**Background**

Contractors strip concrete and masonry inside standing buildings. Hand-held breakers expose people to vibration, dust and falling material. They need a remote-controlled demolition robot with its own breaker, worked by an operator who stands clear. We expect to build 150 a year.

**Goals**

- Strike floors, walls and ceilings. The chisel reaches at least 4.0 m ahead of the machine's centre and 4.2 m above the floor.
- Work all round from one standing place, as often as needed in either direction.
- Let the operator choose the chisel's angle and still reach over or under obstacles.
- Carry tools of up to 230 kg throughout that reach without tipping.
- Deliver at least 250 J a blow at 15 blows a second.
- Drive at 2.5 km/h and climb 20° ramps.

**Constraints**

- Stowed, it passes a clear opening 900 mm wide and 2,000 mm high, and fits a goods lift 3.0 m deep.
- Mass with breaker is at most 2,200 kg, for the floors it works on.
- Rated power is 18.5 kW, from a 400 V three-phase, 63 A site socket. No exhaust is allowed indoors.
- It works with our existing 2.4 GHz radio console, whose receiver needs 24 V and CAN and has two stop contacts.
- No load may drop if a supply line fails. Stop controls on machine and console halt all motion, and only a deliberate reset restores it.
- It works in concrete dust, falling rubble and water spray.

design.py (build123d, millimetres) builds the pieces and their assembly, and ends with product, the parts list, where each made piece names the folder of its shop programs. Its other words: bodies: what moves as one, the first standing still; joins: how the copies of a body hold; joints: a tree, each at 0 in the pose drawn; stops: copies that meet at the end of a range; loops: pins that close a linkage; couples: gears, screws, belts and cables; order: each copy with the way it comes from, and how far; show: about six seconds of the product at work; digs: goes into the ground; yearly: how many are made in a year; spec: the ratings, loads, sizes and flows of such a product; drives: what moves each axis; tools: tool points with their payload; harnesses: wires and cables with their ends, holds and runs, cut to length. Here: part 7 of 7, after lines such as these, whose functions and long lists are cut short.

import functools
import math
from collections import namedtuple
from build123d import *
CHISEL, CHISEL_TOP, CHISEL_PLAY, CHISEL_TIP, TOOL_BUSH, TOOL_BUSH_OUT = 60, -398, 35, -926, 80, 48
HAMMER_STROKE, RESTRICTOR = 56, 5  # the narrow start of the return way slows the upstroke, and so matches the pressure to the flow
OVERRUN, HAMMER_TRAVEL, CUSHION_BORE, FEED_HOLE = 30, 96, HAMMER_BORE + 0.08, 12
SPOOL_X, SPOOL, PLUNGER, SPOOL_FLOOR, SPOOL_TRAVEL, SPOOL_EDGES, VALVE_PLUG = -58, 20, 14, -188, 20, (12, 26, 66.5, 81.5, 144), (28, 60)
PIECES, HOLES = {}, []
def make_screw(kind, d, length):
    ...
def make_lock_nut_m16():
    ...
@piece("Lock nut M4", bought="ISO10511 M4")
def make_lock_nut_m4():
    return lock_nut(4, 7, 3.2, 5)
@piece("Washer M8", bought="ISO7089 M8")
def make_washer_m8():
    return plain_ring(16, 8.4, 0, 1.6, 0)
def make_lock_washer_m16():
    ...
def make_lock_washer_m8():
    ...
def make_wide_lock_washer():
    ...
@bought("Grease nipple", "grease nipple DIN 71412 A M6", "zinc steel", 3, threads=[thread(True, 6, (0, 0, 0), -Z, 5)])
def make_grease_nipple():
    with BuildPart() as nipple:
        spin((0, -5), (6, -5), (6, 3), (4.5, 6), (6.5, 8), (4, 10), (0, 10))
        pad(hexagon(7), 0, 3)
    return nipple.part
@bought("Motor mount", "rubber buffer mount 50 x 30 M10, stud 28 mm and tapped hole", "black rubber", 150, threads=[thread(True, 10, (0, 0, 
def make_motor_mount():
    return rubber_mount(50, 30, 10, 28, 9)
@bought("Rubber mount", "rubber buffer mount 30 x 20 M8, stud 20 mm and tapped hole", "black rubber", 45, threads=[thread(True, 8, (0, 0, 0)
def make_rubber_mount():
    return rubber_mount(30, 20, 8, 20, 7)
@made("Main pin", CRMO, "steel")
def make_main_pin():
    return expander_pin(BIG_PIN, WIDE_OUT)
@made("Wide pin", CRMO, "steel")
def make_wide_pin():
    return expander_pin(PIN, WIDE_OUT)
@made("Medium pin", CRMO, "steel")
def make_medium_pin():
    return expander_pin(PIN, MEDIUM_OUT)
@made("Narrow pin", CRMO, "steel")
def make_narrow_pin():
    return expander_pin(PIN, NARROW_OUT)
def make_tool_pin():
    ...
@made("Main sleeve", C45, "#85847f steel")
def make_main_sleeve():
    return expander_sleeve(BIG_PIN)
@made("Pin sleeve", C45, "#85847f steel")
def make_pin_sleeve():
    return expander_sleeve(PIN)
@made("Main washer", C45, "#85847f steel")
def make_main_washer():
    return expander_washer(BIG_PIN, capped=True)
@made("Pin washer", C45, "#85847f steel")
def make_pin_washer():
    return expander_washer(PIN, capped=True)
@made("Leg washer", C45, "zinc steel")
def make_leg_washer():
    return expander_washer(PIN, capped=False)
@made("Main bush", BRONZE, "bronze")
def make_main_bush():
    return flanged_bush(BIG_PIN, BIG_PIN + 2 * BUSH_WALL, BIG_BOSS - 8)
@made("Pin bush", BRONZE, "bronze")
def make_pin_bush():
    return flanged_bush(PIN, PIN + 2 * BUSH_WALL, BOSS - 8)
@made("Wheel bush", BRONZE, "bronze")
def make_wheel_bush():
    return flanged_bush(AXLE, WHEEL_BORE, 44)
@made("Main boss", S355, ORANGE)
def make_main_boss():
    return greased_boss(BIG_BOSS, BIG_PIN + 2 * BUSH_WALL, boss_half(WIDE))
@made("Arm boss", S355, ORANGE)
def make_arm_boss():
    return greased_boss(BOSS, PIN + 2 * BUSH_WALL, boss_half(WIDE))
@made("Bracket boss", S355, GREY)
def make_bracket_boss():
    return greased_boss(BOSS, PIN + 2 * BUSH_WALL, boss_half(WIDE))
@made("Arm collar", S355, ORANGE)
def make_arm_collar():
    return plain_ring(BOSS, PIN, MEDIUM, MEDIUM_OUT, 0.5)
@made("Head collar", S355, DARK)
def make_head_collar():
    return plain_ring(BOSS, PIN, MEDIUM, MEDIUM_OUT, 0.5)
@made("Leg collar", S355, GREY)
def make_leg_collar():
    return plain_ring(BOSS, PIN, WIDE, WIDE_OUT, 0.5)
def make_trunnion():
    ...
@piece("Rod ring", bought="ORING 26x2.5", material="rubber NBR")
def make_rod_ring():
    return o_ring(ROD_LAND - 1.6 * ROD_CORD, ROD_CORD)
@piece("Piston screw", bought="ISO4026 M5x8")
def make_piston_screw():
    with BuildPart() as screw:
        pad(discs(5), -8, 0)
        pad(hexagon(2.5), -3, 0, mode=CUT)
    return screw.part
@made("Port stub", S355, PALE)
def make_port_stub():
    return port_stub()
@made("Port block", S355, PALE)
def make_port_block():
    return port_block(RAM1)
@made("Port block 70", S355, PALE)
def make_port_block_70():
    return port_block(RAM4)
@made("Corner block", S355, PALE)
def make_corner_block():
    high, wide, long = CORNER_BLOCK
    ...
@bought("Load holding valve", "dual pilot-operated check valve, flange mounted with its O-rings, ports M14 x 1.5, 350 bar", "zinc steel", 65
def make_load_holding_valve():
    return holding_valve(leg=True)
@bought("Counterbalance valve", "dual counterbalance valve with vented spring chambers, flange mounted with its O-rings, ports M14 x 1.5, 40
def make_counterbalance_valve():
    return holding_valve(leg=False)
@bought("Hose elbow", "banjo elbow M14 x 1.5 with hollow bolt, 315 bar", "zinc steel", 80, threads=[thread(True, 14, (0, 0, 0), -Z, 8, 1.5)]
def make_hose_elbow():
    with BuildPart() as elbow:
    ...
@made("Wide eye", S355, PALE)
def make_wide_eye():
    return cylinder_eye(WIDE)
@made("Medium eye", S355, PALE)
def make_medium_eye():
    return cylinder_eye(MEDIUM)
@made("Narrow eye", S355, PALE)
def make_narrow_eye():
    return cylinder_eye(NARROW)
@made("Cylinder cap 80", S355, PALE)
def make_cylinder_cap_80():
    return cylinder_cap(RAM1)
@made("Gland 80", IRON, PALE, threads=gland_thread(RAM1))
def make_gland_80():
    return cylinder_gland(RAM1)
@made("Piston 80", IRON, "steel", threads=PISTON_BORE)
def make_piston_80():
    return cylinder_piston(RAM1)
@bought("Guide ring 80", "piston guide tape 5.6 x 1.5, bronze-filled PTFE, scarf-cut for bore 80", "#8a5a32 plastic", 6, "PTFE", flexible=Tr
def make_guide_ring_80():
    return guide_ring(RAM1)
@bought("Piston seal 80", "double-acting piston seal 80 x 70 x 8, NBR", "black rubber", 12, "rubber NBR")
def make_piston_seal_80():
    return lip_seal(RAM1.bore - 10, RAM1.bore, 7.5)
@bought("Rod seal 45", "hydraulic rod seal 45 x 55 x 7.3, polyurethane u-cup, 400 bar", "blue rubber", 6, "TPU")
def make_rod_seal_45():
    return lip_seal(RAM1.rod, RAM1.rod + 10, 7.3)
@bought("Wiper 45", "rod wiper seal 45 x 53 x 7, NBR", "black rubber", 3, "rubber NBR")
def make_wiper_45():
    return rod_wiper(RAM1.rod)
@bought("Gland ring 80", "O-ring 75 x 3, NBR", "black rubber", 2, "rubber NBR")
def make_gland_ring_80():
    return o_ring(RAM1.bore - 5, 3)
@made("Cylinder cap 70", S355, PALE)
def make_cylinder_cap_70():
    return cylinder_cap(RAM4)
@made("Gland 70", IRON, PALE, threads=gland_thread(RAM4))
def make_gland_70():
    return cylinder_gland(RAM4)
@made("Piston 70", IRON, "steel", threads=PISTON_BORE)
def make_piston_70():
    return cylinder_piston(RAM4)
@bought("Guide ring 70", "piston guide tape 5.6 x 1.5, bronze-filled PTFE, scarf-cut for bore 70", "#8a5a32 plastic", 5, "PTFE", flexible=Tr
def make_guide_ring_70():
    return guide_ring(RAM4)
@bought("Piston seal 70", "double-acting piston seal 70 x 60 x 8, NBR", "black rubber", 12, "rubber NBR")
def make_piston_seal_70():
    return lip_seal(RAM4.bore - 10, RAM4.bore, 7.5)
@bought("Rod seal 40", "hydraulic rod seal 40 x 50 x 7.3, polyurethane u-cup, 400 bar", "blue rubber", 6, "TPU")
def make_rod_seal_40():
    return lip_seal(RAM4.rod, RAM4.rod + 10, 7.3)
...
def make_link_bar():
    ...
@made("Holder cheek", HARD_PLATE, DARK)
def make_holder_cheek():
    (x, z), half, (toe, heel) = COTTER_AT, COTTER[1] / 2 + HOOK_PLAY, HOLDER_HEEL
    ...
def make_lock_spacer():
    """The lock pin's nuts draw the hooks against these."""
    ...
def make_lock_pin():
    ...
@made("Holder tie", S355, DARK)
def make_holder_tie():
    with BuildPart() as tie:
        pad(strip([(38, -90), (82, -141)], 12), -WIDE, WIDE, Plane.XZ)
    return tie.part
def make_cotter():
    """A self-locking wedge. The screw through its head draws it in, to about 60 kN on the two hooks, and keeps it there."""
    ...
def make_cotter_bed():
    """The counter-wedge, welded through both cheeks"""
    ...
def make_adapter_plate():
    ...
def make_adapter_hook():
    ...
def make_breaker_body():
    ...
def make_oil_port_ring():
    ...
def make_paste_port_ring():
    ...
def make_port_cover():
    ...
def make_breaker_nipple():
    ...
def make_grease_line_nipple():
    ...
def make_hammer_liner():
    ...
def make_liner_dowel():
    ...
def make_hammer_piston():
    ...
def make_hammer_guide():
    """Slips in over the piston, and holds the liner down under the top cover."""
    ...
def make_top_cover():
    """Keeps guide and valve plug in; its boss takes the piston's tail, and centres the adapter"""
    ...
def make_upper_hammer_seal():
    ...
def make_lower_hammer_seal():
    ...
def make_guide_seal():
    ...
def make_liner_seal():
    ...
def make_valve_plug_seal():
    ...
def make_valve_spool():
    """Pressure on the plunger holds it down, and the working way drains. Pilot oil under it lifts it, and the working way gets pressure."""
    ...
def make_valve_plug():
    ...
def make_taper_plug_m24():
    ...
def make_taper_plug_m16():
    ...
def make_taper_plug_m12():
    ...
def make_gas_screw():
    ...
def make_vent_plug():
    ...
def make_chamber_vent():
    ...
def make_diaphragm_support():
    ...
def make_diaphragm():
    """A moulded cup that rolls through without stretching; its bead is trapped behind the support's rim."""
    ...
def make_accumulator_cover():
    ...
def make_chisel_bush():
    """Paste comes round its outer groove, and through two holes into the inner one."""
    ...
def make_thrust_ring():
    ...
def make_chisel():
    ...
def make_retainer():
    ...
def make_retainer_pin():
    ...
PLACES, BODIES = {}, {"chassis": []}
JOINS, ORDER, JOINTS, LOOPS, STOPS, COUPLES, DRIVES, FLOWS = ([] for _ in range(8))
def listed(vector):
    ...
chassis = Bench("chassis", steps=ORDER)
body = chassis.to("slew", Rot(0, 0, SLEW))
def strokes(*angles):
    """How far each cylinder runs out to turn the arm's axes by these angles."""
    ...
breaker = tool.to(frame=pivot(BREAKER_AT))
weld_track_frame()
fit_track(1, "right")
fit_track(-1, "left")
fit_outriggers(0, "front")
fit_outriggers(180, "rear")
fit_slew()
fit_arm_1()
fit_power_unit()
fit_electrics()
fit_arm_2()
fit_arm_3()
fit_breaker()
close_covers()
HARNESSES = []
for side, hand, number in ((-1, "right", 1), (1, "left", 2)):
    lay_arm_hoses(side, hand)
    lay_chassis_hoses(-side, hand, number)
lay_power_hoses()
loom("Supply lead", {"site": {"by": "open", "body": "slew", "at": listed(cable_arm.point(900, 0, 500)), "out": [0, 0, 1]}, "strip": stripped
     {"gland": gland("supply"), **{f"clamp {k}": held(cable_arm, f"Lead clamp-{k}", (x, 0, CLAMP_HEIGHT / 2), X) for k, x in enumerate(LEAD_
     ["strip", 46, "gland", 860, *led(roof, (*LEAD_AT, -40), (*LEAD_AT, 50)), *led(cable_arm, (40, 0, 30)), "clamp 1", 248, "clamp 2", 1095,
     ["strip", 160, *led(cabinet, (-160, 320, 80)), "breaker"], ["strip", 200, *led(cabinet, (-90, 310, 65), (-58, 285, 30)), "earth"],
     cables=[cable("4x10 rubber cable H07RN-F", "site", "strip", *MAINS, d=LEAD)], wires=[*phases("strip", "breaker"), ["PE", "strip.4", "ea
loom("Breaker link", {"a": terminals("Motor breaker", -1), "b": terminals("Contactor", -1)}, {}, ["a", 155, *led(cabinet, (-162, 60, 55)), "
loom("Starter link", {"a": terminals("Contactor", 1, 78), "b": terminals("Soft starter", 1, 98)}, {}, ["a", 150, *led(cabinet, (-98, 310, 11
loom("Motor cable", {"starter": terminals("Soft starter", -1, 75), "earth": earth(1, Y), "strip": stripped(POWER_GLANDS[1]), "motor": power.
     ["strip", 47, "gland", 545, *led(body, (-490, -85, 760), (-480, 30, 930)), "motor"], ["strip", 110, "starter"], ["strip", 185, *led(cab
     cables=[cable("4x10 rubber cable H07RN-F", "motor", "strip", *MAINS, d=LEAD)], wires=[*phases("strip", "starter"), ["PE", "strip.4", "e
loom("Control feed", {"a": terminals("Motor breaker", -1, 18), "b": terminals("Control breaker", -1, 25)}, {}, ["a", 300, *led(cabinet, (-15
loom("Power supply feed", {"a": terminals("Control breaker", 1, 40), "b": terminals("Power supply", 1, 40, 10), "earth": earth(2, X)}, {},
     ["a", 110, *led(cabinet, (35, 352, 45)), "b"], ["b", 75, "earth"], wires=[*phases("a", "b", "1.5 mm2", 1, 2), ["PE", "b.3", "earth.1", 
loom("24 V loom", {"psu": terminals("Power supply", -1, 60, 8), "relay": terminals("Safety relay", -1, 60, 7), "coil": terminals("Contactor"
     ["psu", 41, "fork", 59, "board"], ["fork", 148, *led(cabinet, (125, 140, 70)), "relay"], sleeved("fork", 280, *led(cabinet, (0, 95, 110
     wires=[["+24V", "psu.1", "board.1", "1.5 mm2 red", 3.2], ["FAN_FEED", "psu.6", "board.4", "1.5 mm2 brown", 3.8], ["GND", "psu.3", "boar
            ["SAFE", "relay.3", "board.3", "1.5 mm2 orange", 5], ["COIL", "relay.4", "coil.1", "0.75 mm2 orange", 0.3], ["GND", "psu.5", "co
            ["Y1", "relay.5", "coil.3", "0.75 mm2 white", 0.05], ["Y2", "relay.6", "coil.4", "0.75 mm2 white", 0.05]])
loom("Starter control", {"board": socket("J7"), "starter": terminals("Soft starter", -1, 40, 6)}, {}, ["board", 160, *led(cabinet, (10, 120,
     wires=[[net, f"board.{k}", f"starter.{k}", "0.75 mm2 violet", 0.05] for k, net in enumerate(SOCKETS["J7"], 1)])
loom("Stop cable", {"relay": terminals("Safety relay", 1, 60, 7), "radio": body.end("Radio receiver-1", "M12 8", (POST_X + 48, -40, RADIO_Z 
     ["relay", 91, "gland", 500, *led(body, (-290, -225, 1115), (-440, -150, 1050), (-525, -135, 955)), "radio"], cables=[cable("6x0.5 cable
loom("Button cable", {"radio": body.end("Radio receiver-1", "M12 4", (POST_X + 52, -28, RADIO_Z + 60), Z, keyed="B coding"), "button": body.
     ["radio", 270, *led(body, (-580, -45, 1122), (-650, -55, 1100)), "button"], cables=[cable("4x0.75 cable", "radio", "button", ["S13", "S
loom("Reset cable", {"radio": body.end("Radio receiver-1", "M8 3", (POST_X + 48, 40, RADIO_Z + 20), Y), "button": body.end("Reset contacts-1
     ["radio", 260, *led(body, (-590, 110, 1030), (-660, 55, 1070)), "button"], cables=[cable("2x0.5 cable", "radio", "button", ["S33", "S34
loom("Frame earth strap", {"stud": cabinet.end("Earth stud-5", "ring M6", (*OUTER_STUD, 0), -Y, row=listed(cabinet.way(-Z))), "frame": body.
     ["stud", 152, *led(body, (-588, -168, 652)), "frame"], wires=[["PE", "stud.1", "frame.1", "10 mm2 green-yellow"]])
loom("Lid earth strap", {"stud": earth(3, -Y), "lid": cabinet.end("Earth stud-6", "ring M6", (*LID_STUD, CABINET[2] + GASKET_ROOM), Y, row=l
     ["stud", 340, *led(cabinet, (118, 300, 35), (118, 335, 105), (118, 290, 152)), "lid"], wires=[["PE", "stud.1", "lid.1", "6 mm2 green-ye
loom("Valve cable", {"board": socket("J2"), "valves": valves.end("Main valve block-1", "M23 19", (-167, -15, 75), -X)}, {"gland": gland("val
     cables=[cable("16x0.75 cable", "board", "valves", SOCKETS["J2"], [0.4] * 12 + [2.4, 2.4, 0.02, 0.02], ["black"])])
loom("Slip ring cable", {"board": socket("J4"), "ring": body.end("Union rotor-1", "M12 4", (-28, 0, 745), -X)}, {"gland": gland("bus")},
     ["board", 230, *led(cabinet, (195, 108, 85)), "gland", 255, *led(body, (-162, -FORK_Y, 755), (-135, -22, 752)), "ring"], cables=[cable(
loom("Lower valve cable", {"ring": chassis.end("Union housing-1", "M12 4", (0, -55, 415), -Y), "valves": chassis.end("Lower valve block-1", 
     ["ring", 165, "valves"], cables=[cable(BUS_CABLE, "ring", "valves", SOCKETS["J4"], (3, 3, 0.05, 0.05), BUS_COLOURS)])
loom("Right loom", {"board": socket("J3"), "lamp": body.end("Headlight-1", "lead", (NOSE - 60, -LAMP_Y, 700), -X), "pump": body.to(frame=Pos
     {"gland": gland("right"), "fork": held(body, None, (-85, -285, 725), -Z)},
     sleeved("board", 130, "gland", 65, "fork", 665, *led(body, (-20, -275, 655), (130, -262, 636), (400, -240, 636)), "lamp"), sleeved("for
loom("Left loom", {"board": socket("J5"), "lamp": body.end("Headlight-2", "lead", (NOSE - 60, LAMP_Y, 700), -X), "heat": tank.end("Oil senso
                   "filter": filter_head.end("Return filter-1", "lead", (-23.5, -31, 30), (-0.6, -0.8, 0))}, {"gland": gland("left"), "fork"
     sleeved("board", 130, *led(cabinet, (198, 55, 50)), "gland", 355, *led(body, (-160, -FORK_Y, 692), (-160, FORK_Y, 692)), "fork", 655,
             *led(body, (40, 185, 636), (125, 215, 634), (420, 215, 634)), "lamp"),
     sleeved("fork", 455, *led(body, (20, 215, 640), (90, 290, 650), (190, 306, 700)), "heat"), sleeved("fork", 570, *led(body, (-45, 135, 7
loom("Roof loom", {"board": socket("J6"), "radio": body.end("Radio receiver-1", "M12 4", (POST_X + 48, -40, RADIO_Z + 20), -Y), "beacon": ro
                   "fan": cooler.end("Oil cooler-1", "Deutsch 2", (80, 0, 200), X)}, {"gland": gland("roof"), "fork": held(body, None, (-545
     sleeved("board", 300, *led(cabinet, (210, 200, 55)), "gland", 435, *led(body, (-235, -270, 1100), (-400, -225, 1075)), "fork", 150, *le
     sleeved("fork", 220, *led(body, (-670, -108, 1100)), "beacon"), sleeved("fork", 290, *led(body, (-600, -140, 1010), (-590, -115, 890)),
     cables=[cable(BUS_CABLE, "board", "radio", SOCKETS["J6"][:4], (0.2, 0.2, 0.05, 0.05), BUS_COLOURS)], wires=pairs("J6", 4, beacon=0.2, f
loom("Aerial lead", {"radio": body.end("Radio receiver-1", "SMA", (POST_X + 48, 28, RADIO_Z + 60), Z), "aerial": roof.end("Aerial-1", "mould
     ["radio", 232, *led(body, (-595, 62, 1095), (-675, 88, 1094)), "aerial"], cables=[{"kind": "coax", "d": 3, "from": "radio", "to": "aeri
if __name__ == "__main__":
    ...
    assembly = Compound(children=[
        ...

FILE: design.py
        *[place * make_cotter_bed() for place in PLACES["Cotter bed"]],  # Cotter bed
        *[place * make_trunnion() for place in PLACES["Trunnion"]],  # Trunnion
        *[place * make_lock_spacer() for place in PLACES["Lock spacer"]],  # Lock spacer
        *[place * make_tool_pin() for place in PLACES["Tool pin"]],  # Tool pin
        *[place * make_rocker() for place in PLACES["Rocker"]],  # Rocker
        *[place * make_link_bar() for place in PLACES["Link bar"]],  # Link bar
        *[place * make_cylinder_4_barrel() for place in PLACES["Cylinder 4 barrel"]],  # Cylinder 4 barrel
        *[place * make_cylinder_4_pipe() for place in PLACES["Cylinder 4 pipe"]],  # Cylinder 4 pipe
        *[place * make_guard_boss() for place in PLACES["Guard boss"]],  # Guard boss
        *[place * make_cylinder_4_rod() for place in PLACES["Cylinder 4 rod"]],  # Cylinder 4 rod
        *[place * make_rod_guard() for place in PLACES["Rod guard"]],  # Rod guard
        *[place * make_guard_keeper() for place in PLACES["Guard keeper"]],  # Guard keeper
        *[place * make_barrel_guard() for place in PLACES["Barrel guard"]],  # Barrel guard
        *[place * make_screw("Countersunk screw", 8, 16) for place in PLACES["Countersunk screw M8x16"]],  # Countersunk screw M8x16
        *[place * make_breaker_body() for place in PLACES["Breaker body"]],  # Breaker body
        *[place * make_thrust_ring() for place in PLACES["Thrust ring"]],  # Thrust ring
        *[place * make_liner_dowel() for place in PLACES["Liner dowel"]],  # Liner dowel
        *[place * make_hammer_liner() for place in PLACES["Hammer liner"]],  # Hammer liner
        *[place * make_lower_hammer_seal() for place in PLACES["Lower hammer seal"]],  # Lower hammer seal
        *[place * make_liner_seal() for place in PLACES["Liner seal"]],  # Liner seal
        *[place * make_hammer_piston() for place in PLACES["Hammer piston"]],  # Hammer piston
        *[place * make_hammer_guide() for place in PLACES["Hammer guide"]],  # Hammer guide
        *[place * make_upper_hammer_seal() for place in PLACES["Upper hammer seal"]],  # Upper hammer seal
        *[place * make_guide_seal() for place in PLACES["Guide seal"]],  # Guide seal
        *[place * make_valve_spool() for place in PLACES["Valve spool"]],  # Valve spool
        *[place * make_valve_plug() for place in PLACES["Valve plug"]],  # Valve plug
        *[place * make_valve_plug_seal() for place in PLACES["Valve plug seal"]],  # Valve plug seal

        *[place * make_taper_plug_m24() for place in PLACES["Taper plug M24"]],  # Taper plug M24
        *[place * make_taper_plug_m16() for place in PLACES["Taper plug M16"]],  # Taper plug M16
        *[place * make_taper_plug_m12() for place in PLACES["Taper plug M12"]],  # Taper plug M12
        *[place * make_chamber_vent() for place in PLACES["Chamber vent"]],  # Chamber vent
        *[place * make_top_cover() for place in PLACES["Top cover"]],  # Top cover
        *[place * make_vent_plug() for place in PLACES["Vent plug"]],  # Vent plug
        *[place * make_chisel_bush() for place in PLACES["Chisel bush"]],  # Chisel bush
        *[place * make_chisel() for place in PLACES["Chisel"]],  # Chisel
        *[place * make_retainer() for place in PLACES["Retainer"]],  # Retainer
        *[place * make_retainer_pin() for place in PLACES["Retainer pin"]],  # Retainer pin
        *[place * make_diaphragm_support() for place in PLACES["Diaphragm support"]],  # Diaphragm support
        *[place * make_diaphragm() for place in PLACES["Diaphragm"]],  # Diaphragm
        *[place * make_accumulator_cover() for place in PLACES["Accumulator cover"]],  # Accumulator cover
        *[place * make_gas_screw() for place in PLACES["Gas screw"]],  # Gas screw
        *[place * make_screw("Cap screw", 8, 35) for place in PLACES["Cap screw M8x35"]],  # Cap screw M8x35
        *[place * make_port_cover() for place in PLACES["Port cover"]],  # Port cover
        *[place * make_oil_port_ring() for place in PLACES["Oil port ring"]],  # Oil port ring
        *[place * make_paste_port_ring() for place in PLACES["Paste port ring"]],  # Paste port ring
        *[place * make_screw("Cap screw", 8, 50) for place in PLACES["Cap screw M8x50"]],  # Cap screw M8x50
        *[place * make_breaker_nipple() for place in PLACES["Breaker nipple"]],  # Breaker nipple
        *[place * make_grease_line_nipple() for place in PLACES["Grease line nipple"]],  # Grease line nipple
        *[place * make_adapter_plate() for place in PLACES["Adapter plate"]],  # Adapter plate
        *[place * make_adapter_hook() for place in PLACES["Adapter hook"]],  # Adapter hook
        *[place * make_lock_washer_m16() for place in PLACES["Lock washer M16"]],  # Lock washer M16
        *[place * make_screw("Hex bolt", 16, 45) for place in PLACES["Hex bolt M16x45"]],  # Hex bolt M16x45
        *[place * make_screw("Hex bolt", 16, 70) for place in PLACES["Hex bolt M16x70"]],  # Hex bolt M16x70
        *[place * make_lock_nut_m16() for place in PLACES["Lock nut M16"]],  # Lock nut M16
        *[place * make_cotter() for place in PLACES["Cotter"]],  # Cotter
        *[place * make_lock_washer_m8() for place in PLACES["Lock washer M8"]],  # Lock washer M8
        *[place * make_screw("Cap screw", 8, 60) for place in PLACES["Cap screw M8x60"]],  # Cap screw M8x60
        *[place * make_lock_pin() for place in PLACES["Lock pin"]],  # Lock pin
        *[place * make_wide_lock_washer() for place in PLACES["Wide lock washer"]],  # Wide lock washer
        *[place * make_cabinet_lid() for place in PLACES["Cabinet lid"]],  # Cabinet lid
        *[place * make_main_switch_handle() for place in PLACES["Main switch handle"]],  # Main switch handle
        *[place * make_left_front_cover() for place in PLACES["Left front cover"]],  # Left front cover
        *[place * make_left_hood() for place in PLACES["Left hood"]],  # Left hood
        *[place * make_right_front_cover() for place in PLACES["Right front cover"]],  # Right front cover
        *[place * make_right_hood() for place in PLACES["Right hood"]],  # Right hood
        *[place * make_leg_guard() for place in PLACES["Leg guard"]],  # Leg guard
        *[place * make_belly_pan() for place in PLACES["Belly pan"]],  # Belly pan
        *[place * make_screw("Hex bolt", 10, 20) for place in PLACES["Hex bolt M10x20"]],  # Hex bolt M10x20
    ])

BLOWS = [{"move": {"hammer": stroke, "hammer valve": lift}, "seconds": 0.1} for stroke, lift in ((OVERRUN + HAMMER_STROKE, SPOOL_TRAVEL), (OVERRUN, 0)) * 3]
product = {
    "name": "Remote-controlled demolition robot",
    "yearly": 150,
    "pieces": PIECES,
    "bodies": BODIES,
    "joins": JOINS,  # welds are MAG fillets and butts
    "joints": JOINTS,
    "stops": STOPS,
    "loops": LOOPS,
    "couples": COUPLES,
    "drives": DRIVES,
    "tools": [{"on": "Chisel-1", "at": listed(breaker.point(0, 0, CHISEL_TIP)), "payload_kg": 70}],
    "digs": ["Chisel-1"],
    "harnesses": HARNESSES,
    "order": ORDER,
    "show": [{"move": strokes(18, 8, 15, 25), "seconds": 1.5},
             {"move": {"slew": 50, **strokes(-6, 22, 12, 50), "right track": 360, "left track": 360}, "seconds": 1.5}, *BLOWS,
             {"move": {"slew": 10, **strokes(35, -22, -45, 20)}, "seconds": 1.5},
             {"move": {"slew": 0, **strokes()}, "seconds": 1.5}, *BLOWS],
    "spec": {"grams": 2020000, "volts": 400, "watts": 18500, "flows": FLOWS},
}
